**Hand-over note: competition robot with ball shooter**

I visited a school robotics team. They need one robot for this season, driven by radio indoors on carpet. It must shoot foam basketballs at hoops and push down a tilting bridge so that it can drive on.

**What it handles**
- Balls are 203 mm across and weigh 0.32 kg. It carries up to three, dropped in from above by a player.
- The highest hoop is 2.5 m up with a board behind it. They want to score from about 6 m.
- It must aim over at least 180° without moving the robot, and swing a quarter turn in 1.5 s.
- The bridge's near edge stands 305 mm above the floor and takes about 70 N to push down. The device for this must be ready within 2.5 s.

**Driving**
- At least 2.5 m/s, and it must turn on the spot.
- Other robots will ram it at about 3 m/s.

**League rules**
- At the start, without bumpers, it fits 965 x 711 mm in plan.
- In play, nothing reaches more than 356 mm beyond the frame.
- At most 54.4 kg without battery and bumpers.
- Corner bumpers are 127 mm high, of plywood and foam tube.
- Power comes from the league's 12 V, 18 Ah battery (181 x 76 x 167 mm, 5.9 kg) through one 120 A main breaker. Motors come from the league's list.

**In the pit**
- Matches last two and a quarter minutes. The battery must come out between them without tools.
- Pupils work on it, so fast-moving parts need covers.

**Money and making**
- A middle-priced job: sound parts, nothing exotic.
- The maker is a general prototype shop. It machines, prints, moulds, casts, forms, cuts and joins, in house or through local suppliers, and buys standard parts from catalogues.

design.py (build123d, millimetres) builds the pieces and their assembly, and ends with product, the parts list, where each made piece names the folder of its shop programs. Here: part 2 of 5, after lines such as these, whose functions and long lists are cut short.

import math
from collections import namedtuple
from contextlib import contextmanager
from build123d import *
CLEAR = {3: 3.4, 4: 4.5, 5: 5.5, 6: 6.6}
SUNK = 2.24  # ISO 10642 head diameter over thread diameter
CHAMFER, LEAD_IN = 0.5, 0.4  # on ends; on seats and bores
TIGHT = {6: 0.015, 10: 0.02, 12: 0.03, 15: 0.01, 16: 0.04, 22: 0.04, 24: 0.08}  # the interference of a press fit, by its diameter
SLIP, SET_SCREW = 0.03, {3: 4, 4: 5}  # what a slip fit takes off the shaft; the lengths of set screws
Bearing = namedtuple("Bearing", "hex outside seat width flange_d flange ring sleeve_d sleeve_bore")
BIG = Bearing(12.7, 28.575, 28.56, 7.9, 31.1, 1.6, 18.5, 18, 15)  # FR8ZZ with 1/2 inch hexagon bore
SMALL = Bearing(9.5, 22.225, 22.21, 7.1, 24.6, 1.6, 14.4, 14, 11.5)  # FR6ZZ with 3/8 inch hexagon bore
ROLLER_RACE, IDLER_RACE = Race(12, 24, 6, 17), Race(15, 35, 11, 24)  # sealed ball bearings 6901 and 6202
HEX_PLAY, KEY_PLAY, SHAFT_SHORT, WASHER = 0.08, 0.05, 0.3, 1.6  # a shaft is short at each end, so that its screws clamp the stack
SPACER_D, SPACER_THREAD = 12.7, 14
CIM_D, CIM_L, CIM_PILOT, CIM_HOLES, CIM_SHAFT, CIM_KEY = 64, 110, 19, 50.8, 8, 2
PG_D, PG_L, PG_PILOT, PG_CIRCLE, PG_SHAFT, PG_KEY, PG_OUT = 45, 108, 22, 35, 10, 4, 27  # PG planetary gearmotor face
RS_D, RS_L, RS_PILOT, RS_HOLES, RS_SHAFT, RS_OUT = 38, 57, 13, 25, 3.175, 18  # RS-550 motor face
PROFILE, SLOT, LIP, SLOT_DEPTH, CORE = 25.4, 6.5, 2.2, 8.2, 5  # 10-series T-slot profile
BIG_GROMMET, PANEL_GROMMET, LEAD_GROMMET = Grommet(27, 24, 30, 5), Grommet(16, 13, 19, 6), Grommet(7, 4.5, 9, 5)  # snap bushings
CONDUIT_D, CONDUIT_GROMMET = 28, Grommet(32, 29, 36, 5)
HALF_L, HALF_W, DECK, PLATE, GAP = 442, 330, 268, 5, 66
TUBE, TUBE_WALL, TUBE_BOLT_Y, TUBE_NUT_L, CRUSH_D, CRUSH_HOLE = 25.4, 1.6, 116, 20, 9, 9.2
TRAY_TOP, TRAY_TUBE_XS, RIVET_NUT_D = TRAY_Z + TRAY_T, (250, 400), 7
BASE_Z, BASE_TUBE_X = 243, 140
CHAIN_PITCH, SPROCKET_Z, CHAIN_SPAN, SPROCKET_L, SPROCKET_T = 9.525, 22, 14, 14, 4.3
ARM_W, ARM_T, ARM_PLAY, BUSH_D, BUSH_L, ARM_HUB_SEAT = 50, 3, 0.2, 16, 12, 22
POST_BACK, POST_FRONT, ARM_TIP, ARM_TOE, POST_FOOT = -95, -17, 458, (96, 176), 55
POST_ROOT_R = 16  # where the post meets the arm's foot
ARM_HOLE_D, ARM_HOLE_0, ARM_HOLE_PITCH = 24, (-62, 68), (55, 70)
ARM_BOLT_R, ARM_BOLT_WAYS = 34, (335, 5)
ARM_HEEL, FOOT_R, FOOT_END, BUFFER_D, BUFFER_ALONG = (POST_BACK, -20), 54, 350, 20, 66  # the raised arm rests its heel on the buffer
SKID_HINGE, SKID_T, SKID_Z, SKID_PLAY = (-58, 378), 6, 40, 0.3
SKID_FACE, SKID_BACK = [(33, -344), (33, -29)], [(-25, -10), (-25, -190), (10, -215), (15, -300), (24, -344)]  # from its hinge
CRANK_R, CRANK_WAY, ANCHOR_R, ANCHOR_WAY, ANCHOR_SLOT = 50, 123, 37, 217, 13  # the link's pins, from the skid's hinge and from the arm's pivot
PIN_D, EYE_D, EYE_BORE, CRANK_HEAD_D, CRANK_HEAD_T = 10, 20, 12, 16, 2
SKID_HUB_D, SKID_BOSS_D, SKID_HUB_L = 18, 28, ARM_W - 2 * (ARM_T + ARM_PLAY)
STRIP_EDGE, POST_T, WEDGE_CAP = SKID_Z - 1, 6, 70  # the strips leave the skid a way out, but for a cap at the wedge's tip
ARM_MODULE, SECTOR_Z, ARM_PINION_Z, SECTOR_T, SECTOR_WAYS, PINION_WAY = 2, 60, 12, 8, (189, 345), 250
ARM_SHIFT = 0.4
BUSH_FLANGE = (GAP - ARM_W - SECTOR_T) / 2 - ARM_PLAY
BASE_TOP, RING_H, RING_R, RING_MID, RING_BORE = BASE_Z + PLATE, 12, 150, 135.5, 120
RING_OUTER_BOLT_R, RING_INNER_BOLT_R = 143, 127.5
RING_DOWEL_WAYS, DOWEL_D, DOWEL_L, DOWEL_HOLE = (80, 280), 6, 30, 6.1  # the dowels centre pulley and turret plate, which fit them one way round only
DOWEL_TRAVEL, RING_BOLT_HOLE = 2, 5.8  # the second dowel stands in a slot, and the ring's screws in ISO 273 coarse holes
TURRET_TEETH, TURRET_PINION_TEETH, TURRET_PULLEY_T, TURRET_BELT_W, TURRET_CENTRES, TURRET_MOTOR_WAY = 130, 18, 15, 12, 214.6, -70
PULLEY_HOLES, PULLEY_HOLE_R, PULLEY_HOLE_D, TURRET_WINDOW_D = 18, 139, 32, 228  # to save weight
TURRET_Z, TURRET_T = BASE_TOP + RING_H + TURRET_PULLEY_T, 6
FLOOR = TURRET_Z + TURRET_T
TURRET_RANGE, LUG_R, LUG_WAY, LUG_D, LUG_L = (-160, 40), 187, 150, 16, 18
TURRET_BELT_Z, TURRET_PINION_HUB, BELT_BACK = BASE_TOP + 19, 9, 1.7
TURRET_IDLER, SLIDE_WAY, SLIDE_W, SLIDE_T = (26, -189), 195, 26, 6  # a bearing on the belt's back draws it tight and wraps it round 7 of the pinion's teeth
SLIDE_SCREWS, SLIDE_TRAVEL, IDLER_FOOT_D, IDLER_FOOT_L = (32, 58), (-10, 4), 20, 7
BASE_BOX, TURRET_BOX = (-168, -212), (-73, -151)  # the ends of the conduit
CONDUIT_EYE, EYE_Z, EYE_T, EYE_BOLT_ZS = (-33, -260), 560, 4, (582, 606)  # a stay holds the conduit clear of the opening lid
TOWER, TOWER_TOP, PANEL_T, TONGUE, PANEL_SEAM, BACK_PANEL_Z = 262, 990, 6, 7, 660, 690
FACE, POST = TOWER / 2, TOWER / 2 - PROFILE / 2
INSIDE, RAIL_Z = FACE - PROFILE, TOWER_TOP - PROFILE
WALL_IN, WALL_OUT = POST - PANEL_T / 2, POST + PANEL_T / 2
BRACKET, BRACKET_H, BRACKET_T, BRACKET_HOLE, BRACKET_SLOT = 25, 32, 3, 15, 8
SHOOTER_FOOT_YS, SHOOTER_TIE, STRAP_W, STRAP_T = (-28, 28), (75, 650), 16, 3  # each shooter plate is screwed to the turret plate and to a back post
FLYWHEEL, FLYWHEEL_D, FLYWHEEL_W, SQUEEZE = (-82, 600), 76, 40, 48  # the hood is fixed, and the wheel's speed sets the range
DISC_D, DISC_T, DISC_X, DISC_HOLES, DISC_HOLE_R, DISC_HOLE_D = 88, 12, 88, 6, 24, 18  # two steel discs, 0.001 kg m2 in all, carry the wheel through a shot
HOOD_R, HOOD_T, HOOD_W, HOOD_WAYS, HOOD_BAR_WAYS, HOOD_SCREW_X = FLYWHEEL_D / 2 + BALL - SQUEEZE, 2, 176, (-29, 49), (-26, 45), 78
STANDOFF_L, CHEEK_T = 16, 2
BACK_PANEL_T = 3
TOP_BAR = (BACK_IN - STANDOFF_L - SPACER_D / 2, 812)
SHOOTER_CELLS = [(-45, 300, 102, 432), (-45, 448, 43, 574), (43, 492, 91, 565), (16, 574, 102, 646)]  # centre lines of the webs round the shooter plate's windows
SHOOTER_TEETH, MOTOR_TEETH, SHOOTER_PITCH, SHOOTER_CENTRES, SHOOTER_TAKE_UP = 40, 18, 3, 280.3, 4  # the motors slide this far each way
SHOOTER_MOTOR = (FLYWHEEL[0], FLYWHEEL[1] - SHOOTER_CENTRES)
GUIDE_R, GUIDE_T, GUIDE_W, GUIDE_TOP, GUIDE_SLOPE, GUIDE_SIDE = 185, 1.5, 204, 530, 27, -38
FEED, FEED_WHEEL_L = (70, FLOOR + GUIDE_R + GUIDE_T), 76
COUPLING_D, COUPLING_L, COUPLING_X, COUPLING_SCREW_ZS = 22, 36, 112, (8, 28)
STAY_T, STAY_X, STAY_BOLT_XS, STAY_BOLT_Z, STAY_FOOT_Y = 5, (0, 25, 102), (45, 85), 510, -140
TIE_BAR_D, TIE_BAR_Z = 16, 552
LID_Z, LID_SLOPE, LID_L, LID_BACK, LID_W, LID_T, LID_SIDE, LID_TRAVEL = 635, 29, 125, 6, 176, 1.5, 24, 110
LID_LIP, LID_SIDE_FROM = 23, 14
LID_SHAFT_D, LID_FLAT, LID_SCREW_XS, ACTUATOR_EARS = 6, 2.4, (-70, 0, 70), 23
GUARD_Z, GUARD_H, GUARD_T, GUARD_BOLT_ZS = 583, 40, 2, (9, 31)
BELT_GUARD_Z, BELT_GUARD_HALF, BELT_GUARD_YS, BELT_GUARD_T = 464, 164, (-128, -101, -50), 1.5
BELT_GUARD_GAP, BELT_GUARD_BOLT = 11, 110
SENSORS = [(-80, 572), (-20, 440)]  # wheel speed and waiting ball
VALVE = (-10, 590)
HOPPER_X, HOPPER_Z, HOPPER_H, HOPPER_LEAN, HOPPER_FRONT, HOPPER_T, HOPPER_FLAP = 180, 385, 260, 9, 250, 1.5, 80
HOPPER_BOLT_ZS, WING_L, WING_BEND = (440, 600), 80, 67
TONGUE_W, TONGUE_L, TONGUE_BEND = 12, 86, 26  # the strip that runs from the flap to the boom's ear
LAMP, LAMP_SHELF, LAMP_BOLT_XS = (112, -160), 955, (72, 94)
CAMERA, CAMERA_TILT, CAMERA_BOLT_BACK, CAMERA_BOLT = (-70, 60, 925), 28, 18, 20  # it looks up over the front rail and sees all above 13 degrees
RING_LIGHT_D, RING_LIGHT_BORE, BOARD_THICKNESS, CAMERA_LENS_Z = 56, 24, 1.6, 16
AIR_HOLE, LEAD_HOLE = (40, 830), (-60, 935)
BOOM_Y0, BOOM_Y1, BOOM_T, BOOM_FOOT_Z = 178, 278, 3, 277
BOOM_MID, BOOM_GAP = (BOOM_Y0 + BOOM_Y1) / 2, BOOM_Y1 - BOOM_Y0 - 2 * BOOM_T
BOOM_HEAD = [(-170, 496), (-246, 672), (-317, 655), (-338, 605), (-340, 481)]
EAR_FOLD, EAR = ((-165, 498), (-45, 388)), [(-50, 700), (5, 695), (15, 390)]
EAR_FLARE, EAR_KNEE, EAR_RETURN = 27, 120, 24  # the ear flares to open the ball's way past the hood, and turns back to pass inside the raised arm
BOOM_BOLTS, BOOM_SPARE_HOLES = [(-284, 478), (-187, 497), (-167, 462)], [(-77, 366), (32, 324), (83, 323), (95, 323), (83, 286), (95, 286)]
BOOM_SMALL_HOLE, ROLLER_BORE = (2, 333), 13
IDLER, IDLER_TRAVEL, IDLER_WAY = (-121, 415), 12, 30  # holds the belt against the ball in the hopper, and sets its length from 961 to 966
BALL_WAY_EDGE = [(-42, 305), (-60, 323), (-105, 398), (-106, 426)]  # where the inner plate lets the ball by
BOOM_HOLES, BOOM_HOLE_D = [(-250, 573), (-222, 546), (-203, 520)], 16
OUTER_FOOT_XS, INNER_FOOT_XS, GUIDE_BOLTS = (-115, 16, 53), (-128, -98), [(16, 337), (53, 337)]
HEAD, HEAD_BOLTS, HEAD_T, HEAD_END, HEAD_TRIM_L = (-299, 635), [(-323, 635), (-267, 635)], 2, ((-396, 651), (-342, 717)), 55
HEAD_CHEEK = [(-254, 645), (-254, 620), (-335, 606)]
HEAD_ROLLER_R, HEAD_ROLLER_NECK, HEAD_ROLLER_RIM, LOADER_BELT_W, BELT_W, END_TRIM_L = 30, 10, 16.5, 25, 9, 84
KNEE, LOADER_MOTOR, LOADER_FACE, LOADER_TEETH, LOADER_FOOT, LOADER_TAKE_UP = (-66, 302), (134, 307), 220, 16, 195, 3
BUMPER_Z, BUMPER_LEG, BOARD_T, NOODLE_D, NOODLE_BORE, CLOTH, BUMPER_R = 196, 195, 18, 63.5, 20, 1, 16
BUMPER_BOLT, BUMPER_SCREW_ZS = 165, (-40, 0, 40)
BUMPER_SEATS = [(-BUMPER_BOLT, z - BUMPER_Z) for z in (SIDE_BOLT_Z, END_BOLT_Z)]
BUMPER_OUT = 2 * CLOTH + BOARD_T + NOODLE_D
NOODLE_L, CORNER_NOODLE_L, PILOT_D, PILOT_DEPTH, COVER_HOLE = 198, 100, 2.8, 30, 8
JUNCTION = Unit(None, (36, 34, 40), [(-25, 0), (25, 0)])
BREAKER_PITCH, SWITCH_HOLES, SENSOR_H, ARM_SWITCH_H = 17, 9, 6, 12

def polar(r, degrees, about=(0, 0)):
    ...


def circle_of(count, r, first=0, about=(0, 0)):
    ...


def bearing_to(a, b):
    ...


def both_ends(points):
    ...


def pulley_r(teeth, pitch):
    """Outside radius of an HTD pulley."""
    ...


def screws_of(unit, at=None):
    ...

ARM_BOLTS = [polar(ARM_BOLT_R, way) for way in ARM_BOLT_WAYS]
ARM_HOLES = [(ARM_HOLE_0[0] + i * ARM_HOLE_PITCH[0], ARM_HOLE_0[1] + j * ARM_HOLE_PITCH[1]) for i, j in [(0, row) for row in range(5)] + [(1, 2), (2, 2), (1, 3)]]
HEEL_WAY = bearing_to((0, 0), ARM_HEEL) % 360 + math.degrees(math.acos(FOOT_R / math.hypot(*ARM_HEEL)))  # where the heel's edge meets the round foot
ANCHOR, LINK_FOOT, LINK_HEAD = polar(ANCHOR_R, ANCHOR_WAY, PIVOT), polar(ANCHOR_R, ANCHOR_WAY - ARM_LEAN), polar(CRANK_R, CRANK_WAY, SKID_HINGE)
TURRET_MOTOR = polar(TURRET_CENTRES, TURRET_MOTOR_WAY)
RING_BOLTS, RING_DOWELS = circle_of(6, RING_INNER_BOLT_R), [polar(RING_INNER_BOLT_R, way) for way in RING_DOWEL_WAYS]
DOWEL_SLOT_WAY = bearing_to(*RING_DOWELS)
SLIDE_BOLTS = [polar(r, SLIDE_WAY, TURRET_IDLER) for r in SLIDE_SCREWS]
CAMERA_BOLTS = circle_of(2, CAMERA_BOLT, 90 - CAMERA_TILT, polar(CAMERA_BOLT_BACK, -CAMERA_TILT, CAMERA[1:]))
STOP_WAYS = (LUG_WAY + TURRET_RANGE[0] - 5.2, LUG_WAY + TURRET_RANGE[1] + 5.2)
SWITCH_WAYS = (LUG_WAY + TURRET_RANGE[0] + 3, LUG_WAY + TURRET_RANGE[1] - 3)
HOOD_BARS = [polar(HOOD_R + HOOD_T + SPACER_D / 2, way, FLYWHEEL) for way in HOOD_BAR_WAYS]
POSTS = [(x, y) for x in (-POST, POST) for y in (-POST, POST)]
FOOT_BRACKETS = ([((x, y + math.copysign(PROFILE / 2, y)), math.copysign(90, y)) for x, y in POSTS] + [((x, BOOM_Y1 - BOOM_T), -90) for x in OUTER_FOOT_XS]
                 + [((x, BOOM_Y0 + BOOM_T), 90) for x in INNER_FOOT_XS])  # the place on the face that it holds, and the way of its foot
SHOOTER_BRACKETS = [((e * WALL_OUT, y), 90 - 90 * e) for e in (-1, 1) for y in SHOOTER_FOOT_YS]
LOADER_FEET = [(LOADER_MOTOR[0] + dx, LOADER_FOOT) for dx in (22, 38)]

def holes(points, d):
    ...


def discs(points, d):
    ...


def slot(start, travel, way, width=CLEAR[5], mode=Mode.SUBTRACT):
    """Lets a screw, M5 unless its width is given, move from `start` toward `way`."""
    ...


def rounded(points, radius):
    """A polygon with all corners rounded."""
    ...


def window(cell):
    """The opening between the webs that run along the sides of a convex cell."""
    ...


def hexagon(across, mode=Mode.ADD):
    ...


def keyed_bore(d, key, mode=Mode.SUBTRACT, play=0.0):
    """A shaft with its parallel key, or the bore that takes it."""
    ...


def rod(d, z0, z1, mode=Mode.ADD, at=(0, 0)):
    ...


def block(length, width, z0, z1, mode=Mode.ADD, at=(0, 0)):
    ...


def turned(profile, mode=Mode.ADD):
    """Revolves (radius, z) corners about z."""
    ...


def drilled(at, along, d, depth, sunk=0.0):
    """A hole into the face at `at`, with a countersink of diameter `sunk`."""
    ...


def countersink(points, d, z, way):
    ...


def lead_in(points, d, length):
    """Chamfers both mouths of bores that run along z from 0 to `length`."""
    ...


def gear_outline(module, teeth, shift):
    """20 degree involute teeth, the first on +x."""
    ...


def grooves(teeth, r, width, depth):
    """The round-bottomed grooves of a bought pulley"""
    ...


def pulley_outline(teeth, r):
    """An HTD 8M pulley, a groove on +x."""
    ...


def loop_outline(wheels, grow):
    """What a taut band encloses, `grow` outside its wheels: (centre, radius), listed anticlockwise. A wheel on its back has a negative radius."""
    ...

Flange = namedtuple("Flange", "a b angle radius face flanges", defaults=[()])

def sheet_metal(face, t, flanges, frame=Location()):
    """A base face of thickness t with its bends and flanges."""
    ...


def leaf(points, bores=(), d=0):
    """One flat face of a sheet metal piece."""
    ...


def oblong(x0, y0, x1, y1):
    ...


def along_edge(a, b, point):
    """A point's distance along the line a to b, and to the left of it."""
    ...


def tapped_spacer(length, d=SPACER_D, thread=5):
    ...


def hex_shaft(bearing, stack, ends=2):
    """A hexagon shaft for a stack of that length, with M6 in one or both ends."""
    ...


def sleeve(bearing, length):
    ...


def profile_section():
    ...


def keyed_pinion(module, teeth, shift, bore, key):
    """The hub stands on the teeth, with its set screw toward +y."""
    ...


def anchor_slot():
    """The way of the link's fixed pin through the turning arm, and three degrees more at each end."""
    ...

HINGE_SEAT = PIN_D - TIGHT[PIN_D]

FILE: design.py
def make_arm_plate():
    foot = [polar(FOOT_R, way) for way in (HEEL_WAY, (HEEL_WAY + FOOT_END) / 2, FOOT_END)]
    with BuildPart() as plate:
        with BuildSketch():
            with BuildLine():
                ThreePointArc(*foot)
                Polyline(foot[-1], (42, 12), (16, 16), (POST_FRONT, 16), (POST_FRONT, ARM_TOE[1]), ARM_TOE, (POST_BACK, ARM_TIP), ARM_HEEL, foot[0])
            make_face()
            fillet(vertices().sort_by_distance((POST_FRONT, 16))[0], POST_ROOT_R)
            holes(ARM_HOLES, ARM_HOLE_D)
            holes([(0, 0)], ARM_HUB_SEAT)
            holes([SKID_HINGE], HINGE_SEAT)
            holes(ARM_BOLTS, CLEAR[5])
            anchor_slot()
        extrude(amount=ARM_T)
        lead_in([(0, 0)], ARM_HUB_SEAT, ARM_T)
        lead_in([SKID_HINGE], HINGE_SEAT, ARM_T)
    return plate.part


def make_wedge_strip():
    """x from the tip to the toe, y across the arm from its outer face."""
    length, edge = math.dist((POST_BACK, ARM_TIP), ARM_TOE), ARM_T / 2
    with BuildPart() as strip:
        extrude(leaf([(0, edge), (WEDGE_CAP, edge), (WEDGE_CAP, ARM_W - STRIP_EDGE), (length, ARM_W - STRIP_EDGE), (length, ARM_W - edge), (0, ARM_W - edge)]), ARM_T)
    return strip.part


def make_post_strip():
    with BuildPart() as strip:
        extrude(leaf(oblong(0, ARM_T, ARM_TOE[1] - POST_FOOT, STRIP_EDGE)), POST_T)
    return strip.part


def make_skid():
    """Its hinge is the origin. It has the holes of the arm's plates, between which it lies."""
    crank = polar(CRANK_R, CRANK_WAY)
    with BuildPart() as skid:
        with BuildSketch():
            Polygon(*SKID_FACE, polar(EYE_D / 2, 40, crank), polar(EYE_D / 2, 190, crank), *SKID_BACK, align=None)
            discs([crank], EYE_D)
            Circle(SKID_BOSS_D / 2)
            holes([(u - SKID_HINGE[0], v - SKID_HINGE[1]) for u, v in ARM_HOLES[2:5]], ARM_HOLE_D)
            holes([(0, 0)], SKID_HUB_D + 0.2)
            holes([crank], CLEAR[5])
        extrude(amount=SKID_T)
        countersink([crank], 5, SKID_T, -1)
    return skid.part


def make_skid_hub():
    with BuildPart() as hub:
        rod(SKID_HUB_D, 0, SKID_HUB_L)
        rod(EYE_BORE, 0, SKID_HUB_L, Mode.SUBTRACT)
        lead_in([(0, 0)], EYE_BORE, SKID_HUB_L)
    return hub.part


def make_skid_link():
    """x from the fixed pin to the skid's crank. Its hook passes round the arm's hub."""
    length, r = math.dist(LINK_FOOT, LINK_HEAD), EYE_D / 2
    eyes = [(0, 0), (length, 0)]
    inner = [polar(r, -30), (20, 16), (27, 27), (50, 27), (length - 45, -5), (length, -r)]
    outer = [(length, r), (length - 45, 12), (52, 54), (12, 50), polar(r, 155)]
    with BuildPart() as link:
        with BuildSketch():
            Polygon(*inner, *outer, align=None)
            discs(eyes, EYE_D)
            holes(eyes, EYE_BORE)
        extrude(amount=SKID_T)
        lead_in(eyes, EYE_BORE, SKID_T)
    return link.part


CRANK_PIN_L = SKID_T + 2 * SKID_PLAY


def make_crank_pin():
    with BuildPart() as pin:
        rod(CRANK_HEAD_D, -CRANK_HEAD_T, 0)
        rod(PIN_D, 0, CRANK_PIN_L)
        chamfer(pin.edges().sort_by(Axis.Z)[-1], LEAD_IN)
        rod(5, -CRANK_HEAD_T, CRANK_PIN_L, Mode.SUBTRACT)
    return pin.part


def make_anchor_pin():
    return tapped_spacer(GAP, PIN_D)


def make_pivot_pin():
    return tapped_spacer(GAP)


def make_arm_hub():
    with BuildPart() as hub:
        rod(ARM_HUB_SEAT + TIGHT[ARM_HUB_SEAT], 0, ARM_W + SECTOR_T)
        chamfer(hub.edges().sort_by(Axis.Z)[-1], CHAMFER)
        rod(BUSH_D, 0, ARM_W + SECTOR_T, Mode.SUBTRACT)
        lead_in([(0, 0)], BUSH_D, ARM_W + SECTOR_T)
    return hub.part


def make_arm_spacer():
    return tapped_spacer(ARM_W - 2 * ARM_T)


def sector_blank():
    with BuildSketch() as blank:
        Circle(ARM_MODULE * (SECTOR_Z / 2 + 1 - ARM_SHIFT))
        Polygon(polar(150, SECTOR_WAYS[0]), polar(150, sum(SECTOR_WAYS) / 2), polar(150, SECTOR_WAYS[1]), (0, 0), align=None, mode=Mode.INTERSECT)
        Circle(19)
        slot((0, 0), ARM_BOLT_R, ARM_BOLT_WAYS[1], 24, Mode.ADD)
        holes([(0, 0)], ARM_HUB_SEAT)
        holes(ARM_BOLTS, CLEAR[5])
        anchor_slot()
    return blank.sketch


def make_arm_sector():
    with BuildPart() as sector:
        with BuildSketch():
            add(gear_outline(ARM_MODULE, SECTOR_Z, -ARM_SHIFT))
            add(sector_blank(), mode=Mode.INTERSECT)
        extrude(amount=SECTOR_T)
        lead_in([(0, 0)], ARM_HUB_SEAT, SECTOR_T)
    return sector.part


def make_arm_pinion():
    return keyed_pinion(ARM_MODULE, ARM_PINION_Z, ARM_SHIFT, PG_SHAFT, PG_KEY)


# ================================================================ turret
def make_turret_base():
    corners = [(-205, -75), (-165, -110), (-203, -190), (-203, -232), (115, -232), (165, -120), (205, -75), (205, 0), (160, 125), (70, 162), (-70, 162), (-160, 125), (-205, 0)]
    with BuildPart() as base:
        with BuildSketch():
            add(rounded(corners, 8))
            holes([(0, 0)], 2 * RING_MID - 3)
            add(window([(-130, -222), (-56, -222), (-56, -152), (-130, -135)]), mode=Mode.SUBTRACT)
            holes(circle_of(4, RING_OUTER_BOLT_R, 45) + [(x, y) for x in (-BASE_TUBE_X, BASE_TUBE_X) for y in (-TUBE_BOLT_Y, TUBE_BOLT_Y)], CLEAR[5])
            holes([TURRET_MOTOR], PG_PILOT + 0.3)
            holes(circle_of(4, PG_CIRCLE / 2, 45, TURRET_MOTOR), CLEAR[4])
            holes(SLIDE_BOLTS, 5)
            holes([polar(LUG_R, way) for way in STOP_WAYS], CLEAR[5])
            holes([p for way in SWITCH_WAYS for p in circle_of(2, SWITCH_HOLES, way, polar(LUG_R, way))], 3)
            holes(screws_of(JUNCTION, BASE_BOX), 4)
            holes([BASE_BOX], BIG_GROMMET.hole)
        extrude(amount=PLATE)
    return base.part


def ring_holes():
    """For the turntable's inner ring: a round hole on the first dowel sets the place, and a slot on the second, in line with both, the angle."""
    holes(RING_BOLTS, RING_BOLT_HOLE)
    holes(RING_DOWELS[:1], DOWEL_HOLE)
    slot(polar(-DOWEL_TRAVEL / 2, DOWEL_SLOT_WAY, RING_DOWELS[1]), DOWEL_TRAVEL, DOWEL_SLOT_WAY, DOWEL_HOLE)


def make_turret_pulley():
    with BuildPart() as pulley:
        with BuildSketch():
            add(pulley_outline(TURRET_TEETH, pulley_r(TURRET_TEETH, 8)))
            holes([(0, 0)], 2 * RING_BORE - 6)
            holes(circle_of(PULLEY_HOLES, PULLEY_HOLE_R, 10), PULLEY_HOLE_D)  # four also clear the tips of the shooter's foot screws
            ring_holes()
        extrude(amount=TURRET_PULLEY_T)
    return pulley.part


def make_idler_slide():
    """The idler stands on the origin."""
    back, ahead = SLIDE_TRAVEL
    with BuildPart() as slide:
        with BuildSketch():
            slot((0, 0), SLIDE_SCREWS[-1] + ahead, 0, SLIDE_W, Mode.ADD)
            holes([(0, 0)], CLEAR[6])
            for x in SLIDE_SCREWS:
                slot((x + back, 0), ahead - back, 0)
        extrude(amount=SLIDE_T)
        countersink([(0, 0)], 6, 0, 1)
    return slide.part


IDLER_SEAT = IDLER_RACE.bore + TIGHT[IDLER_RACE.bore]


def make_idler_post():
    with BuildPart() as post:
        rod(IDLER_FOOT_D, 0, IDLER_FOOT_L)
        rod(IDLER_SEAT, IDLER_FOOT_L, IDLER_FOOT_L + IDLER_RACE.width)
        chamfer(post.edges().sort_by(Axis.Z)[-1], CHAMFER)
        rod(6, 0, IDLER_FOOT_L + IDLER_RACE.width, Mode.SUBTRACT)
    return post.part


def make_turret_plate():
    edge = BOOM_Y1 - BOOM_T - 0.5
    corners = [(-135, -170), (135, -170), (150, -50), (150, 115), (185, 165), (185, 215), (90, edge), (-140, edge), (-145, 140), (-180, 105), (-180, 75), (-150, 52), (-150, -50)]
    with BuildPart() as plate:
        with BuildSketch():
            add(rounded(corners, 6))
            holes([(0, 0)], TURRET_WINDOW_D)
            add(rounded(oblong(-70, 150, 90, 235), 15), mode=Mode.SUBTRACT)
            holes(POSTS + [polar(LUG_R, LUG_WAY)], CLEAR[6])
            ring_holes()
            holes([polar(BRACKET_HOLE, way, at) for at, way in FOOT_BRACKETS + SHOOTER_BRACKETS]
                  + [(x, STAY_FOOT_Y) for x in STAY_BOLT_XS] + LOADER_FEET, 5)
            holes(screws_of(JUNCTION, TURRET_BOX), 4)
        extrude(amount=TURRET_T)
        countersink(POSTS, 6, 0, 1)
    return plate.part


def make_stop_lug():
    with BuildPart() as lug:
        rod(LUG_D, 0, LUG_L)
        chamfer(lug.edges().filter_by(GeomType.CIRCLE), CHAMFER)
        rod(6, 0, LUG_L, Mode.SUBTRACT)
    return lug.part


# ================================================================ tower, feeder and shooter
POST_L, END_THREAD = RAIL_Z - FLOOR, 22


def tower_profile(length, tapped_ends, cross_holes):
    with BuildPart() as bar:
        extrude(profile_section(), length)
        if tapped_ends:
            drilled((0, 0, 0), (0, 0, 1), 6, END_THREAD)
            drilled((0, 0, length), (0, 0, -1), 6, END_THREAD)
        for z, d in cross_holes:
            drilled((PROFILE / 2, 0, z), (-1, 0, 0), d, PROFILE)
    return bar.part


FRONT_POST_HOLES = [(TIE_BAR_Z - FLOOR, 6.3), (LID_Z - FLOOR, LID_SHAFT_D + 0.2)]
LONG_RAIL_HOLES = [(PROFILE / 2, 6.3), (TOWER - PROFILE / 2, 6.3)]
KEY_HOLE = 5.5


def make_front_post():
    return tower_profile(POST_L, True, FRONT_POST_HOLES)


def make_back_post():
    return tower_profile(POST_L, True, [])


def make_short_top_rail():
    return tower_profile(2 * INSIDE, True, [])


def make_long_top_rail():
    with BuildPart() as rail:
        add(tower_profile(TOWER, False, LONG_RAIL_HOLES))
        for z, _ in LONG_RAIL_HOLES:
            drilled((0, PROFILE / 2, z), (0, -1, 0), KEY_HOLE, PROFILE)  # the key reaches the short rail's screw here
    return rail.part


def foot_bracket_sheet():
    """Its base is the foot, along +x from the face that it holds."""
    t, half = BRACKET_T, BRACKET / 2
    with BuildSketch() as upright:
        Polygon(*oblong(0, 0, BRACKET, BRACKET_H - 2 * t), align=None)
        slot((half, BRACKET_HOLE - 2 * t), BRACKET_SLOT, 90)
    return leaf(oblong(2 * t, -half, BRACKET, half), [(BRACKET_HOLE, 0)], CLEAR[5]), t, [Flange((2 * t, -half), (2 * t, half), 90, t, upright.sketch)]


def make_foot_bracket():
    with BuildPart() as bracket:
        sheet_metal(*foot_bracket_sheet())
    return bracket.part


def make_shooter_strap():
    length = POST - SHOOTER_TIE[0]
    with BuildPart() as strap:
        with BuildSketch():
            slot((0, 0), length, 0, STRAP_W, Mode.ADD)
            holes([(0, 0), (length, 0)], CLEAR[5])
        extrude(amount=STRAP_T)
    return strap.part


def make_strap_sleeve():
    with BuildPart() as tube:
        rod(CRUSH_D, 0, FACE - WALL_OUT)
        rod(CLEAR[5], 0, FACE - WALL_OUT, Mode.SUBTRACT)
    return tube.part


def conduit_stay_sheet():
    """Its base is the tab on the front post; the arm reaches out from its lower edge."""
    t, low = EYE_T, EYE_Z + 2 * EYE_T
    eye = (-INSIDE - CONDUIT_EYE[0], -CONDUIT_EYE[1] - FACE - 2 * t)
    way = bearing_to((PROFILE / 2, 0), eye)
    tab = leaf(oblong(-FACE, low, -INSIDE, EYE_BOLT_ZS[-1] + 10), [(-POST, z) for z in EYE_BOLT_ZS], CLEAR[5])
    with BuildSketch() as arm:
        Polygon((0, 0), (PROFILE, 0), (PROFILE, 20), polar(8, way - 90, eye), polar(8, way + 90, eye), (0, 12), align=None)
        discs([eye], CONDUIT_GROMMET.hole + 12)
        holes([eye], CONDUIT_GROMMET.hole)
    return tab, t, [Flange((-INSIDE, low), (-FACE, low), 90, t, arm.sketch)]


def make_conduit_stay():
    with BuildPart() as stay:
        sheet_metal(*conduit_stay_sheet())
    return stay.part


PANEL_HALF = INSIDE + TONGUE


def make_shooter_plate():
    with BuildPart() as plate:
        with BuildSketch():
            add(rounded(oblong(-PANEL_HALF, FLOOR, PANEL_HALF, PANEL_SEAM), 2))
            for cell in SHOOTER_CELLS:
                add(window(oblong(*cell)), mode=Mode.SUBTRACT)
            with Locations((-72, 450)), GridLocations(16, 1, 3, 1):
                SlotOverall(210, 10, 90, mode=Mode.SUBTRACT)  # behind the belt, too narrow for a finger
            holes([FLYWHEEL], BIG.seat)
            holes([FEED], SMALL.seat)  # a bearing on one side, the gearmotor's pilot on the other
            holes(circle_of(4, PG_CIRCLE / 2, 45, FEED), CLEAR[4])
            lowest = polar(SHOOTER_TAKE_UP, -90, SHOOTER_MOTOR)
            slot(lowest, 2 * SHOOTER_TAKE_UP, 90, RS_PILOT + 0.3)
            for at in circle_of(2, RS_HOLES / 2, 0, lowest):
                slot(at, 2 * SHOOTER_TAKE_UP, 90, CLEAR[4])
            holes([(y, FLOOR + BRACKET_HOLE) for y in SHOOTER_FOOT_YS] + [SHOOTER_TIE], 5)
            holes(HOOD_BARS[:1], CLEAR[5])
            holes([p for at in SENSORS + [VALVE] for p in circle_of(2, SWITCH_HOLES, 0, at)], 3)
        extrude(amount=PANEL_T)
        lead_in([FLYWHEEL], BIG.seat, PANEL_T)
        lead_in([FEED], SMALL.seat, PANEL_T)
    return plate.part


def make_side_panel():
    with BuildPart() as panel:
        with BuildSketch():
            add(rounded(oblong(-PANEL_HALF, PANEL_SEAM, PANEL_HALF, RAIL_Z - 0.2), 2))
            holes([HOOD_BARS[1], TOP_BAR], CLEAR[5])
            holes(CAMERA_BOLTS, CLEAR[4])
            holes([AIR_HOLE, LEAD_HOLE], PANEL_GROMMET.hole)
        extrude(amount=PANEL_T)
    return panel.part


def make_back_panel():
    with BuildPart() as panel:
        with BuildSketch():
            add(rounded(oblong(-PANEL_HALF, BACK_PANEL_Z, PANEL_HALF, RAIL_Z - 0.2), 2))
            holes(both_ends([(HOOD_SCREW_X, TOP_BAR[1])]), CLEAR[4])
        extrude(amount=BACK_PANEL_T)
    return panel.part


def make_hood_cheek():
    with BuildPart() as cheek:
        with BuildSketch():
            add(rounded([(85, 498), (105, 498), (105, 823), (80, 823), (-22, 700), (-12, 682), (85, 660)], 4))
            holes(HOOD_BARS + [TOP_BAR], CLEAR[5])
        extrude(amount=CHEEK_T)
    return cheek.part


HOOD_BAR_L = 2 * (WALL_IN - CHEEK_T)


def make_hood_bar():
    with BuildPart() as bar:
        add(tapped_spacer(HOOD_BAR_L))
        for z in (-HOOD_SCREW_X, HOOD_SCREW_X):
            drilled((SPACER_D / 2, 0, HOOD_BAR_L / 2 + z), (-1, 0, 0), 4, SPACER_D)
    return bar.part


def make_hood():
    """Rolled about the flywheel's axis, which is z."""
    with BuildPart() as hood:
        with BuildSketch():
            Circle(HOOD_R + HOOD_T)
            Circle(HOOD_R, mode=Mode.SUBTRACT)
            Polygon((0, 0), *(polar(3 * HOOD_R, way) for way in HOOD_WAYS), align=None, mode=Mode.INTERSECT)
        extrude(amount=HOOD_W / 2, both=True)
        for way in HOOD_BAR_WAYS:
            for z in (-HOOD_SCREW_X, HOOD_SCREW_X):
                drilled((*polar(HOOD_R - 1, way), z), (*polar(1, way), 0), CLEAR[4], HOOD_T + 2)
    return hood.part


def make_tie_bar():
    return tapped_spacer(2 * INSIDE, TIE_BAR_D, 6)


def ball_guide_sheet():
    """Its base is the upright end behind the stay: x across the tower, y down from the top edge."""
    t, r, half, slope = GUIDE_T, 2, GUIDE_W / 2, math.radians(GUIDE_SLOPE)
    drop = GUIDE_TOP - FEED[1]
    y0, z0 = polar(GUIDE_R + t, GUIDE_SLOPE - 90, FEED)
    run = (BOOM_Y1 - BOOM_T - t - r - r * math.sin(slope) - y0) / math.cos(slope)
    crest = z0 + run * math.sin(slope) - r * math.cos(slope)
    lip = leaf(oblong(0, 0, half - GUIDE_SIDE, 36), [(x - GUIDE_SIDE, crest - z) for x, z in GUIDE_BOLTS], CLEAR[5])
    ramp = leaf([(0, 0), (GUIDE_W, 0), (GUIDE_W, run), (half + GUIDE_SIDE, run), (half + GUIDE_SIDE, 18), (0, 18)])
    top = leaf(oblong(-half, 0, half, drop), [(x, GUIDE_TOP - STAY_BOLT_Z) for x in STAY_BOLT_XS], CLEAR[4])
    return top, t, [Flange((-half, drop), (half, drop), 90 + GUIDE_SLOPE, GUIDE_R, ramp, [Flange((half + GUIDE_SIDE, run), (GUIDE_W, run), -90 - GUIDE_SLOPE, r, lip)])]


def make_ball_guide():
    with BuildPart() as guide:
        sheet_metal(*ball_guide_sheet())
    return guide.part


GUIDE_BACK = FEED[0] - GUIDE_R - GUIDE_T


def guide_stay_sheet():
    t, r, (x0, x1, x2) = STAY_T, 1.5 * STAY_T, STAY_X
    low, reach = FLOOR + t + r, GUIDE_BACK - t - r - STAY_FOOT_Y
    upright = leaf([(x0, low), (x2, low), (x2, GUIDE_TOP + 8), (x1, GUIDE_TOP + 8), (x1, 385), (x0, 385)], [(x, STAY_BOLT_Z) for x in STAY_BOLT_XS], CLEAR[4])
    foot = leaf(oblong(0, 0, x2 - x0, reach + 10), [(x2 - x, reach) for x in STAY_BOLT_XS], CLEAR[5])
    return upright, t, [Flange((x2, low), (x0, low), 90, r, foot)]


def make_guide_stay():
    with BuildPart() as stay:
        sheet_metal(*guide_stay_sheet())
    return stay.part


PULLEY_L, PULLEY_HUB = 13, 2
FLYWHEEL_SLEEVE, DISC_SLEEVE = DISC_X - FLYWHEEL_W, WALL_IN - BIG.flange - DISC_X - DISC_T
FLYWHEEL_END = WALL_IN - BIG.flange + BIG.width + PULLEY_L
FEED_END, FEED_SLEEVE = WALL_IN - SMALL.flange + SMALL.width, WALL_IN - SMALL.flange - FEED_WHEEL_L


def make_flywheel_shaft():
    return hex_shaft(BIG, 2 * FLYWHEEL_END)


def make_flywheel_sleeve():
    return sleeve(BIG, FLYWHEEL_SLEEVE)


def make_disc_sleeve():
    return sleeve(BIG, DISC_SLEEVE)


def make_inertia_disc():
    with BuildPart() as disc:
        with BuildSketch():
            Circle(DISC_D / 2)
            hexagon(BIG.hex + HEX_PLAY, Mode.SUBTRACT)
            holes(circle_of(DISC_HOLES, DISC_HOLE_R), DISC_HOLE_D)  # the speed sensor counts them
        extrude(amount=DISC_T)
    return disc.part


def make_feed_shaft():
    return hex_shaft(SMALL, FEED_END + COUPLING_X - COUPLING_L / 2, ends=1)


def make_feed_sleeve():
    return sleeve(SMALL, FEED_SLEEVE)


def lid_sheet():
    """Its base is the upright lip on the shaft: x across the tower, y up from the hinge."""
    t, r, half, length = LID_T, 2, LID_W / 2 - 2 - LID_T, LID_L - LID_SIDE_FROM
    lip = leaf(oblong(-half, -LID_BACK, half, LID_LIP), [(x, 0) for x in LID_SCREW_XS], CLEAR[3])
    left = [(0, 0), (length, 0), (length, LID_SIDE), (20, LID_SIDE), (0, 8)]
    sides = [Flange((0, LID_SIDE_FROM), (0, LID_L), 90, r, leaf(left)),
             Flange((2 * half, LID_L), (2 * half, LID_SIDE_FROM), 90, r, leaf([(length - x, y) for x, y in reversed(left)]))]
    return lip, t, [Flange((-half, LID_LIP), (half, LID_LIP), LID_SLOPE - 90, r, leaf(oblong(0, 0, 2 * half, LID_L)), sides)]


def make_shooter_lid():
    with BuildPart() as lid:
        sheet_metal(*lid_sheet())
    return lid.part


LID_SHAFT_ENDS = (-FACE, FACE + 20)

def make_lid_shaft():
    with BuildPart() as shaft:
        rod(LID_SHAFT_D, *LID_SHAFT_ENDS)
        block(LID_SHAFT_D, LID_SHAFT_D, *LID_SHAFT_ENDS, Mode.SUBTRACT, at=(LID_FLAT + LID_SHAFT_D / 2, 0))
        for z in LID_SCREW_XS:
            drilled((LID_FLAT, 0, z), (-1, 0, 0), 3, LID_SHAFT_D)
    return shaft.part


def wheel_guard_sheet():
    t, half = GUARD_T, INSIDE - 2 * GUARD_T
    ear = leaf(oblong(0, 0, GUARD_H, PROFILE - 2 * t), [(z, PROFILE / 2 - 2 * t) for z in GUARD_BOLT_ZS], CLEAR[5])
    return leaf(oblong(-half, 0, half, GUARD_H)), t, [Flange((-half, 0), (-half, GUARD_H), -90, t, ear), Flange((half, GUARD_H), (half, 0), -90, t, ear)]


def make_wheel_guard():
    with BuildPart() as guard:
        sheet_metal(*wheel_guard_sheet())
    return guard.part


def belt_guard_sheet():
    """x along the robot's y, y up from its middle. Turned over, it fits the other side."""
    (y0, y1, y2), high, wall = BELT_GUARD_YS, BELT_GUARD_HALF, 17
    half = [(y2, high - 4), (y2 - 4, high - 4), (y2 - 4, high), (y1, high), (y1, high - 12), (y0, high - 12)]
    face = leaf(half + [(y, -z) for y, z in reversed(half)], [(-POST, z) for z in (-BELT_GUARD_BOLT, BELT_GUARD_BOLT)], CLEAR[5])
    edges = [((y1, high), (y2 - 4, high)), ((y2 - 4, -high), (y1, -high)), ((y2, high - 4), (y2, 4 - high))]
    return face, BELT_GUARD_T, [Flange(a, b, -90, 2, leaf(oblong(0, 0, math.dist(a, b), wall))) for a, b in edges]


def make_belt_guard():
    with BuildPart() as guard:
        sheet_metal(*belt_guard_sheet())
    return guard.part


def hopper_sheet():
    """Its base is the leaning side wall: x along the robot's y, y up the wall."""
    t, r = HOPPER_T, 2
    y0, y1 = FACE + t + r, HOPPER_FRONT - t - r

    def on_back(x, z):
        up, inward = along_edge((HOPPER_X, HOPPER_Z), polar(1, 90 - HOPPER_LEAN, (HOPPER_X, HOPPER_Z)), (x, z))
        return up, inward - r

    back = leaf([(0, 0), (HOPPER_H, 0), on_back(INSIDE + 1, HOPPER_Z + HOPPER_H), on_back(INSIDE + 1, HOPPER_Z + 12)], [on_back(POST, z) for z in HOPPER_BOLT_ZS], CLEAR[5])
    flap = leaf([(0, 0), (HOPPER_H, 0), (HOPPER_H + 15, HOPPER_FLAP), (30, HOPPER_FLAP), (22, HOPPER_FLAP - 8)])
    wall = leaf([(y0, 0), (y0 + 4, 0), (y0 + 4, -5), (y1 - 4, -5), (y1 - 4, 0), (y1, 0), (y1, HOPPER_H), (y0, HOPPER_H)])
    wing = leaf(oblong(0, 0, y1 - y0 - 8, WING_L))
    tongue = Flange((HOPPER_H + 15 - TONGUE_W, HOPPER_FLAP), (HOPPER_H + 15, HOPPER_FLAP), TONGUE_BEND, r, leaf(oblong(0, 0, TONGUE_W, TONGUE_L)))
    return wall, t, [Flange((y0, 0), (y0, HOPPER_H), -90, r, back), Flange((y1, HOPPER_H), (y1, 0), -90, r, flap, [tongue]),
                     Flange((y1 - 4, -5), (y0 + 4, -5), -WING_BEND, r, wing)]


def make_hopper_wall():
    with BuildPart() as wall:
        sheet_metal(*hopper_sheet())
    return wall.part


def lamp_bracket_sheet():
    t, x0, x1, low = 2, LAMP_BOLT_XS[0] - 8, LAMP[0] + 20, LAMP_SHELF + 4
    out = -LAMP[1] - FACE - 2 * t
    back = leaf(oblong(x0, low, x1, TOWER_TOP - 2), [(x, RAIL_Z + PROFILE / 2) for x in LAMP_BOLT_XS], CLEAR[5])
    shelf = leaf([(0, 0), (x1 - x0, 0), (x1 - x0, 8), (40, out + 20), (0, out + 20)], [(x1 - LAMP[0], out)], 22.5)  # 22 mm pilot light hole
    return back, t, [Flange((x1, low), (x0, low), 90, t, shelf)]


def make_lamp_bracket():
    with BuildPart() as bracket:
        sheet_metal(*lamp_bracket_sheet())
    return bracket.part


def camera_bracket_sheet():
    """Its base lies behind the camera: x along the robot's, y up the camera's back."""
    t, x0, half, out = 2, -WALL_IN + 4, 35, CAMERA_BOLT_BACK - 4
    back = leaf(oblong(x0, -half, CAMERA[0] + 15, half), [(CAMERA[0], y) for y in (-20, 20)], CLEAR[4])
    ear = leaf(oblong(0, 0, 2 * half, out + 10), [(half + y, out) for y in (-CAMERA_BOLT, CAMERA_BOLT)], CLEAR[4])
    return back, t, [Flange((x0, -half), (x0, half), -90, t, ear)]


def make_camera_bracket():
    with BuildPart() as bracket:
        sheet_metal(*camera_bracket_sheet())
    return bracket.part


def make_ring_light():
    with BuildPart() as board:
        with BuildSketch():
            Circle(RING_LIGHT_D / 2)
            holes([(0, 0)], RING_LIGHT_BORE)
        extrude(amount=BOARD_THICKNESS)
    return board.part


# ================================================================ loading boom
def outer_boom_sheet():
    a, b = EAR_FOLD
    foot = [(-143, BOOM_FOOT_Z), (177, BOOM_FOOT_Z), (177, 335), (122, 348), (5, 346), (-20, 348), (-55, 377)]
    with BuildSketch() as side:
        Polygon(*foot, b, a, *BOOM_HEAD, align=None)
        holes(BOOM_BOLTS + HEAD_BOLTS + [HEAD] + BOOM_SPARE_HOLES + GUIDE_BOLTS + [(x, FLOOR + BRACKET_HOLE) for x in OUTER_FOOT_XS], CLEAR[5])
        slot(polar(-IDLER_TRAVEL / 2, IDLER_WAY, IDLER), IDLER_TRAVEL, IDLER_WAY)
        holes([KNEE], SMALL.seat)
        holes([BOOM_SMALL_HOLE], CLEAR[3])
        slot(polar(-LOADER_TAKE_UP, 0, LOADER_MOTOR), 2 * LOADER_TAKE_UP, 0, PG_D + 2)
    first, second, last = (along_edge(a, b, p) for p in EAR)
    left, right = ((p[0] + (q[0] - p[0]) * (EAR_KNEE - p[1]) / (q[1] - p[1]), EAR_KNEE) for p, q in (((0, 0), first), (last, second)))
    tip = leaf([(x - left[0], y - EAR_KNEE) for x, y in (left, right, second, first)])
    ear = leaf([(0, 0), (math.dist(a, b), 0), last, right, left])
    return side.sketch, BOOM_T, [Flange(a, b, -EAR_FLARE, BOOM_T + 1, ear, [Flange(left, right, EAR_RETURN, BOOM_T + 1, tip)])]


def make_outer_boom_plate():
    with BuildPart() as plate:
        sheet_metal(*outer_boom_sheet())
        lead_in([KNEE], SMALL.seat, BOOM_T)
    return plate.part


def make_inner_boom_plate():
    with BuildPart() as plate:
        with BuildSketch():
            add(rounded([(-146, FLOOR), (-42, FLOOR), *BALL_WAY_EDGE, *BOOM_HEAD], 3))
            holes(BOOM_BOLTS + HEAD_BOLTS + [HEAD] + [(x, FLOOR + BRACKET_HOLE) for x in INNER_FOOT_XS], CLEAR[5])
            slot(polar(-IDLER_TRAVEL / 2, IDLER_WAY, IDLER), IDLER_TRAVEL, IDLER_WAY)
            holes(BOOM_HOLES, BOOM_HOLE_D)
            holes([KNEE], SMALL.seat)
        extrude(amount=BOOM_T)
        lead_in([KNEE], SMALL.seat, BOOM_T)
    return plate.part


def make_boom_spacer():
    return tapped_spacer(BOOM_GAP)


def make_head_axle():
    return tapped_spacer(BOOM_GAP - 2 * HEAD_T)


def boom_roller(gap):
    bore, neck, half, rim = ROLLER_BORE / 2, HEAD_ROLLER_NECK, gap / 2 - 0.5, HEAD_ROLLER_RIM
    with BuildPart() as roller:
        turned([(bore, -half), (neck, -half), (neck, -rim), (HEAD_ROLLER_R - 1, -rim), (HEAD_ROLLER_R, 1 - rim), (HEAD_ROLLER_R, rim - 1),
                (HEAD_ROLLER_R - 1, rim), (neck, rim), (neck, half), (bore, half)])
    return roller.part


def make_head_roller():
    return boom_roller(BOOM_GAP - 2 * HEAD_T)


def make_idler_roller():
    return boom_roller(BOOM_GAP)


HEAD_W, HEAD_SENSOR = math.dist(*HEAD_END), (24, 16)


def head_cheek(start):
    """x from the end wall's lower to its upper edge, y away from the wall, counted from `start` behind its outer face."""
    def on_cheek(point):
        up, back = along_edge(*HEAD_END, point)
        return up, -back - start

    trimmed = HEAD_TRIM_L + 9 - start
    outline = [(0, 0), (HEAD_W, 0), (HEAD_W, trimmed), *map(on_cheek, HEAD_CHEEK), (0, trimmed)]
    return leaf(outline, [on_cheek(p) for p in HEAD_BOLTS + [HEAD]], CLEAR[5])


def head_guard_sheet():
    """Its base is the end wall: x across the boom, y from its lower to its upper edge. The second cheek is a piece of its own and comes off for the belt"""
    t, fold = HEAD_T, 2 * HEAD_T - BOOM_GAP / 2
    wall = leaf(oblong(fold, 0, BOOM_GAP / 2, HEAD_W), circle_of(2, SWITCH_HOLES, 0, HEAD_SENSOR), CLEAR[3])
    return wall, t, [Flange((fold, 0), (fold, HEAD_W), 90, t, head_cheek(2 * t))]


def make_head_guard():
    with BuildPart() as guard:
        sheet_metal(*head_guard_sheet())
    return guard.part


def make_head_cheek():
    with BuildPart() as cheek:
        extrude(head_cheek(HEAD_T), HEAD_T, dir=(0, 0, 1))
    return cheek.part


KNEE_SLEEVE = BOOM_GAP / 2 - SMALL.flange - (LOADER_BELT_W + 2 + PULLEY_HUB) / 2 - PULLEY_HUB / 2
KNEE_SHIM = 15  # sets the motor's belt 4 clear of the ramp above it
KNEE_MID_SLEEVE = KNEE_SLEEVE + PULLEY_HUB - KNEE_SHIM - PULLEY_L


def make_knee_shaft():
    return hex_shaft(SMALL, BOOM_GAP + 2 * (SMALL.width - SMALL.flange))


def make_knee_sleeve():
    return sleeve(SMALL, KNEE_SLEEVE)


def make_knee_mid_sleeve():
    return sleeve(SMALL, KNEE_MID_SLEEVE)


def make_knee_shim():
    return sleeve(SMALL, KNEE_SHIM)


def loader_bracket_sheet():
    t, x0, x1, low = 3, LOADER_MOTOR[0] - 26, LOADER_MOTOR[0] + 48, FLOOR + 6
    with BuildSketch() as upright:
        Polygon((x0, low), (x1, low), (x1, 305), (x1 - 22, 330), (x0, 330), align=None)
        holes([LOADER_MOTOR], PG_PILOT + 0.3)
        holes(circle_of(4, PG_CIRCLE / 2, 45, LOADER_MOTOR), CLEAR[4])
    out = LOADER_FACE - 2 * t - LOADER_FOOT
    with BuildSketch() as foot:
        Polygon(*oblong(0, 0, x1 - x0, out + 10), align=None)
        for x, _ in LOADER_FEET:
            slot((x1 - x - LOADER_TAKE_UP, out), 2 * LOADER_TAKE_UP, 0)
    return upright.sketch, t, [Flange((x1, low), (x0, low), 90, t, foot.sketch)]


def make_loader_bracket():
    with BuildPart() as bracket:
        sheet_metal(*loader_bracket_sheet())
    return bracket.part


# ================================================================ bumpers: the frame's corner is the origin, the legs run along -x and -y
BUMPER_SEAM = BUMPER_R - NOODLE_D - CLOTH  # along the lower edge


def bumper_pad(inset):
    """The padded corner, `inset` inside the cloth's outer face."""
    with BuildPart() as pad:
        with BuildSketch() as plan:
            Polygon(*oblong(inset - BUMPER_LEG, inset - BUMPER_LEG, BUMPER_OUT - inset, BUMPER_OUT - inset), align=None)
            fillet(plan.vertices().sort_by(Axis((0, 0, 0), (1, 1, 0)))[-1], NOODLE_D / 2 + CLOTH - inset)
            fillet([v for v in plan.vertices() if v.X < 0 or v.Y < 0], BUMPER_R + 2 - inset)
        extrude(amount=NOODLE_D + CLOTH - inset, both=True)
        fillet(pad.edges().group_by(Axis.Z)[0] + pad.edges().group_by(Axis.Z)[-1], BUMPER_R - inset)
        with Locations((inset, inset, 0)):
            Box(2 * BUMPER_LEG, 2 * BUMPER_LEG, 4 * NOODLE_D, align=(Align.MAX, Align.MAX, Align.CENTER), mode=Mode.SUBTRACT)
    return pad.part


def bumper_cover(keep):
    with BuildPart() as cover:
        add(bumper_pad(0))
        add(bumper_pad(CLOTH), mode=Mode.SUBTRACT)
        for along, z in BUMPER_SEATS:
            drilled((along, 0, z), (0, 1, 0), COVER_HOLE, CLOTH)
            drilled((0, along, z), (1, 0, 0), COVER_HOLE, CLOTH)
        split(bisect_by=Plane.XY.offset(BUMPER_SEAM + 0.5), keep=keep)
    return cover.part


def make_top_cover():
    return bumper_cover(Keep.TOP)


def make_bottom_cover():
    return bumper_cover(Keep.BOTTOM)


def bumper_board(end):
    """x along the leg up to `end`, y up from the bumper's middle."""
    with BuildSketch() as board:
        Polygon(*oblong(CLOTH + 0.5 - BUMPER_LEG, -NOODLE_D, end, NOODLE_D), align=None)
        fillet(board.vertices().group_by(Axis.X)[0], BUMPER_R)
        holes(BUMPER_SEATS, 7.5)
    return board.sketch


def make_long_board():
    with BuildPart() as board:
        with BuildSketch():
            add(bumper_board(CLOTH + BOARD_T))
        extrude(amount=BOARD_T)
        for z in BUMPER_SCREW_ZS:
            drilled((CLOTH + BOARD_T / 2, z, 0), (0, 0, 1), CLEAR[4], BOARD_T, sunk=8)
    return board.part


def make_short_board():
    with BuildPart() as board:
        extrude(bumper_board(CLOTH), BOARD_T)
        for z in BUMPER_SCREW_ZS:
            drilled((CLOTH, z, BOARD_T / 2), (-1, 0, 0), PILOT_D, PILOT_DEPTH)
    return board.part


def noodle(length):
    with BuildPart() as foam:
        rod(NOODLE_D, 0, length)
        rod(NOODLE_BORE, 0, length, Mode.SUBTRACT)
    return foam.part


def make_noodle():
    return noodle(NOODLE_L)


def make_corner_noodle():
    return noodle(CORNER_NOODLE_L)


# ================================================================ bought parts
BUTTON_HEAD, NUT_FLATS, NUT_H = {3: 5.7, 4: 7.6, 5: 9.5, 6: 10.5}, {3: 5.5, 4: 7, 5: 8}, {3: 4, 4: 5, 5: 6.2}


def key_socket(d, top):
    with BuildSketch(Plane.XY.offset(top)) as socket:
        hexagon(0.62 * d)
    extrude(socket.sketch, -0.35 * d, mode=Mode.SUBTRACT)


def make_button_screw(d, length):  # ISO 7380
    r, h = BUTTON_HEAD[d] / 2, 0.55 * d
    with BuildPart() as screw:
        turned([(0, -length), (d / 2, -length), (d / 2, 0), (r, 0), (r, 0.15 * h), (0.85 * r, 0.5 * h), (0.42 * r, h), (0, h)])
        key_socket(d, h)
    return screw.part


def make_sunk_screw(d, length):  # ISO 10642
    with BuildPart() as screw:
        turned([(0, -length), (d / 2, -length), (d / 2, (d - SUNK * d) / 2), (SUNK * d / 2, 0), (0, 0)])
        key_socket(d, 0)
    return screw.part


def make_cap_screw(d, length):  # ISO 4762
    with BuildPart() as screw:
        rod(d, -length, 0)
        rod(1.7 * d, 0, d)
        key_socket(d, d)
    return screw.part


def make_hexagon_bolt(d, length):  # ISO 4017
    with BuildPart() as bolt:
        with BuildSketch():
            hexagon(10)
        extrude(amount=4)
        rod(d, -length, 0)
    return bolt.part


def make_set_screw(d, length):  # ISO 4026
    with BuildPart() as screw:
        rod(d, -length, 0)
        key_socket(0.8 * d, 0)
    return screw.part


def make_dowel_pin(d, length):  # ISO 2338
    with BuildPart() as pin:
        rod(d, 0, length)
        chamfer(pin.edges().filter_by(GeomType.CIRCLE), d / 10)
    return pin.part


def make_wood_screw(d, length):
    with BuildPart() as screw:
        turned([(0, -length), (d / 2, 1.2 * d - length), (d / 2, -d / 2), (d, 0), (0, 0)])
    return screw.part


def make_lock_nut(d):  # ISO 10511
    with BuildPart() as nut:
        with BuildSketch():
            hexagon(NUT_FLATS[d])
        extrude(amount=0.7 * NUT_H[d])
        rod(NUT_FLATS[d] - 0.5, 0, NUT_H[d])
        rod(d, 0, NUT_H[d], Mode.SUBTRACT)
    return nut.part


def make_ring(d, bore, height):
    """Washers, standoffs, magnets."""
    with BuildPart() as ring:
        rod(d, 0, height)
        if bore:
            rod(bore, 0, height, Mode.SUBTRACT)
    return ring.part


def make_grommet(size):
    """Its head lies on z = 0."""
    hole, bore, head = size.hole / 2, size.bore / 2, size.head / 2
    with BuildPart() as grommet:
        turned([(bore, -size.wall), (hole, -size.wall), (hole, 0), (head, 0), (head, 1.2), (bore, 1.2)])
    return grommet.part


def make_rivet_nut():  # its upset collar under the wall is left out
    with BuildPart() as nut:
        rod(RIVET_NUT_D, -12, 0)
        rod(5, -12, 0, Mode.SUBTRACT)
    return nut.part


def make_tube_nut():  # its barbs are left out
    with BuildPart() as nut:
        block(TUBE - 2 * TUBE_WALL, TUBE - 2 * TUBE_WALL, -TUBE_NUT_L, 0)
        rod(6, -TUBE_NUT_L, 0, Mode.SUBTRACT)
    return nut.part


def make_slot_nut():
    with BuildPart() as nut:
        block(20, 10, -3.2, 0)
        rod(5, -3.2, 0, Mode.SUBTRACT)
    return nut.part


def make_tee_nut():
    with BuildPart() as nut:
        turned([(3, -9), (3.75, -9), (3.75, 0), (9.5, 0), (9.5, 1.2), (3, 1.2)])
    return nut.part


def make_outer_ring(bearing):
    """The flange lies under z = 0, against the plate."""
    with BuildPart() as ring:
        rod(bearing.outside, 0, bearing.width - bearing.flange)
        rod(bearing.flange_d, -bearing.flange, 0)
        rod(bearing.ring + 0.1, -bearing.flange, bearing.width, Mode.SUBTRACT)
    return ring.part


def make_inner_ring(bearing):
    with BuildPart() as ring:
        with BuildSketch(Plane.XY.offset(-bearing.flange)):
            Circle(bearing.ring / 2)
            hexagon(bearing.hex + 0.04, Mode.SUBTRACT)
        extrude(amount=bearing.width)
    return ring.part


def make_race(race, outer):
    """A ring of a plain ball bearing, which stands on z = 0."""
    return make_ring(race.outside, race.ring + 0.1, race.width) if outer else make_ring(race.ring, race.bore, race.width)


def make_arm_bush():
    bore, outside = SPACER_D / 2 + 0.04, (BUSH_D + TIGHT[BUSH_D]) / 2
    with BuildPart() as bush:
        turned([(bore, -BUSH_L), (outside, -BUSH_L), (outside, 0), (10.5, 0), (10.5, BUSH_FLANGE), (bore, BUSH_FLANGE)])
    return bush.part


def make_drive_motor():
    with BuildPart() as case:
        turned([(0, -CIM_L), (CIM_D / 2 - 3, -CIM_L), (CIM_D / 2, 3 - CIM_L), (CIM_D / 2, 0), (CIM_PILOT / 2, 0), (CIM_PILOT / 2, 2.5), (0, 2.5)])
        rod(CIM_SHAFT + 0.1, -20, 2.5, Mode.SUBTRACT)
        for at in circle_of(2, CIM_HOLES / 2):
            drilled((*at, 0), (0, 0, -1), 5, 10)
    return case.part


def keyed_shaft(d, key, z0, z1, key_from):
    with BuildPart() as shaft:
        rod(d - SLIP, z0, z1)
        with BuildSketch(Plane.XY.offset(key_from)):
            keyed_bore(d - SLIP, key, Mode.ADD)
        extrude(amount=z1 - key_from - 1)
    return shaft.part


def make_drive_rotor():
    return keyed_shaft(CIM_SHAFT, CIM_KEY, -20, 35, 7)


def make_gearmotor():
    with BuildPart() as case:
        rod(PG_D, -48, 0)
        rod(RS_D, 10 - PG_L, -48)
        rod(26, -PG_L, 10 - PG_L)
        rod(PG_PILOT, 0, 2)
        rod(PG_SHAFT + 0.1, -20, 2, Mode.SUBTRACT)
        for at in circle_of(4, PG_CIRCLE / 2, 45):
            drilled((*at, 0), (0, 0, -1), 4, 10)
    return case.part


def make_gearmotor_shaft():
    return keyed_shaft(PG_SHAFT, PG_KEY, -20, PG_OUT, 7)


def make_shooter_motor():
    with BuildPart() as case:
        rod(RS_D, -RS_L, 0)
        rod(RS_PILOT, -RS_L - 4, 4.5)
        rod(RS_SHAFT + 0.1, -20, 4.5, Mode.SUBTRACT)
        for at in circle_of(2, RS_HOLES / 2):
            drilled((*at, 0), (0, 0, -1), 3, 6)
    return case.part


def make_shooter_rotor():
    with BuildPart() as shaft:
        rod(RS_SHAFT - SLIP, -20, RS_OUT)
    return shaft.part


SPROCKET_R = CHAIN_PITCH / 2 / math.sin(math.pi / SPROCKET_Z)


def make_sprocket():  # ANSI 35
    with BuildPart() as sprocket:
        with BuildSketch(Plane.XY.offset((SPROCKET_L - SPROCKET_T) / 2)):
            Circle(SPROCKET_R + 2.6)
            with PolarLocations(SPROCKET_R, SPROCKET_Z, 90):
                Circle(2.65, mode=Mode.SUBTRACT)
                Polygon((-1.1, -2.4), (4, -4.8), (4, 4.8), (-1.1, 2.4), align=None, mode=Mode.SUBTRACT)
        extrude(amount=SPROCKET_T)
        rod(BIG.sleeve_d, 0, SPROCKET_L)
        rod(30, 2, SPROCKET_L - 2)
        with BuildSketch():
            hexagon(BIG.hex + HEX_PLAY)
        extrude(amount=SPROCKET_L, mode=Mode.SUBTRACT)
    return sprocket.part


def make_chain():  # ANSI 35; the link plates are drawn as two bands
    centres, r = CHAIN_SPAN * CHAIN_PITCH, SPROCKET_R
    wheels = [((0, 0), r), ((centres, 0), r)]
    pins = [(k * CHAIN_PITCH, -r) for k in range(CHAIN_SPAN)] + [polar(r, -90 + 360 * k / SPROCKET_Z, (centres, 0)) for k in range(SPROCKET_Z // 2)]
    with BuildPart() as chain:
        with BuildSketch(Plane.XY.offset(2.6), Plane.XY.offset(-5.2)):
            add(loop_outline(wheels, 4.2))
            add(loop_outline(wheels, -4.2), mode=Mode.SUBTRACT)
        extrude(amount=2.6)
        with BuildSketch(Plane.XY.offset(-5.7)):
            discs(pins + [(centres - x, -z) for x, z in pins], 5)
        extrude(amount=11.4)
    return chain.part


SET_HOLES = {"Turret pinion": (4, TURRET_PINION_HUB / 2), "Loader motor pulley": (4, PULLEY_HUB + 1 + BELT_W / 2), "Shooter motor pulley": (3, PULLEY_HUB + 1 + BELT_W / 2)}  # thread, z


def make_pulley(teeth, pitch, width, bore, hub=PULLEY_HUB, set_hole=None):
    """A flanged HTD pulley; bore is a bearing's hexagon, "key" or a plain diameter. Its set screw lies toward +y."""
    r = pulley_r(teeth, pitch)
    with BuildPart() as pulley:
        with BuildSketch(Plane.XY.offset(hub + 1)):
            Circle(r)
            grooves(teeth, r, 0.6 * pitch, 0.42 * pitch)
        extrude(amount=width)
        rod(2 * r + 4.5, hub, hub + 1)
        rod(2 * r + 4.5, hub + 1 + width, hub + 2 + width)
        rod(bore.sleeve_d if isinstance(bore, Bearing) else min(1.4 * r, 24), 0, hub)
        with BuildSketch():
            if isinstance(bore, Bearing):
                hexagon(bore.hex + HEX_PLAY)
            elif bore == "key":
                keyed_bore(PG_SHAFT, PG_KEY, Mode.ADD, KEY_PLAY)
            else:
                Circle(bore / 2)
        extrude(amount=hub + 2 + width, mode=Mode.SUBTRACT)
        if set_hole:
            drilled((0, r, set_hole[1]), (0, -1, 0), set_hole[0], r)
    return pulley.part


def make_belt(ra, rb, centres, width, left=(), right=()):  # its teeth are left out
    """left, right: the idlers on either run."""
    wheels = [((0, 0), ra), *right, ((centres, 0), rb), *left]
    with BuildPart() as belt:
        with BuildSketch():
            add(loop_outline(wheels, BELT_BACK))
            add(loop_outline(wheels, 0), mode=Mode.SUBTRACT)
        extrude(amount=(width - 0.5) / 2, both=True)
    return belt.part


def make_loader_belt():
    idler = along_edge(HEAD, KNEE, IDLER), HEAD_ROLLER_R
    return make_belt(HEAD_ROLLER_R, pulley_r(LOADER_TEETH, 5), math.dist(HEAD, KNEE), LOADER_BELT_W, left=[idler])


def make_turret_belt():
    idler = along_edge((0, 0), TURRET_MOTOR, TURRET_IDLER), -IDLER_RACE.outside / 2 - BELT_BACK
    return make_belt(pulley_r(TURRET_TEETH, 8), pulley_r(TURRET_PINION_TEETH, 8), TURRET_CENTRES, TURRET_BELT_W, right=[idler])
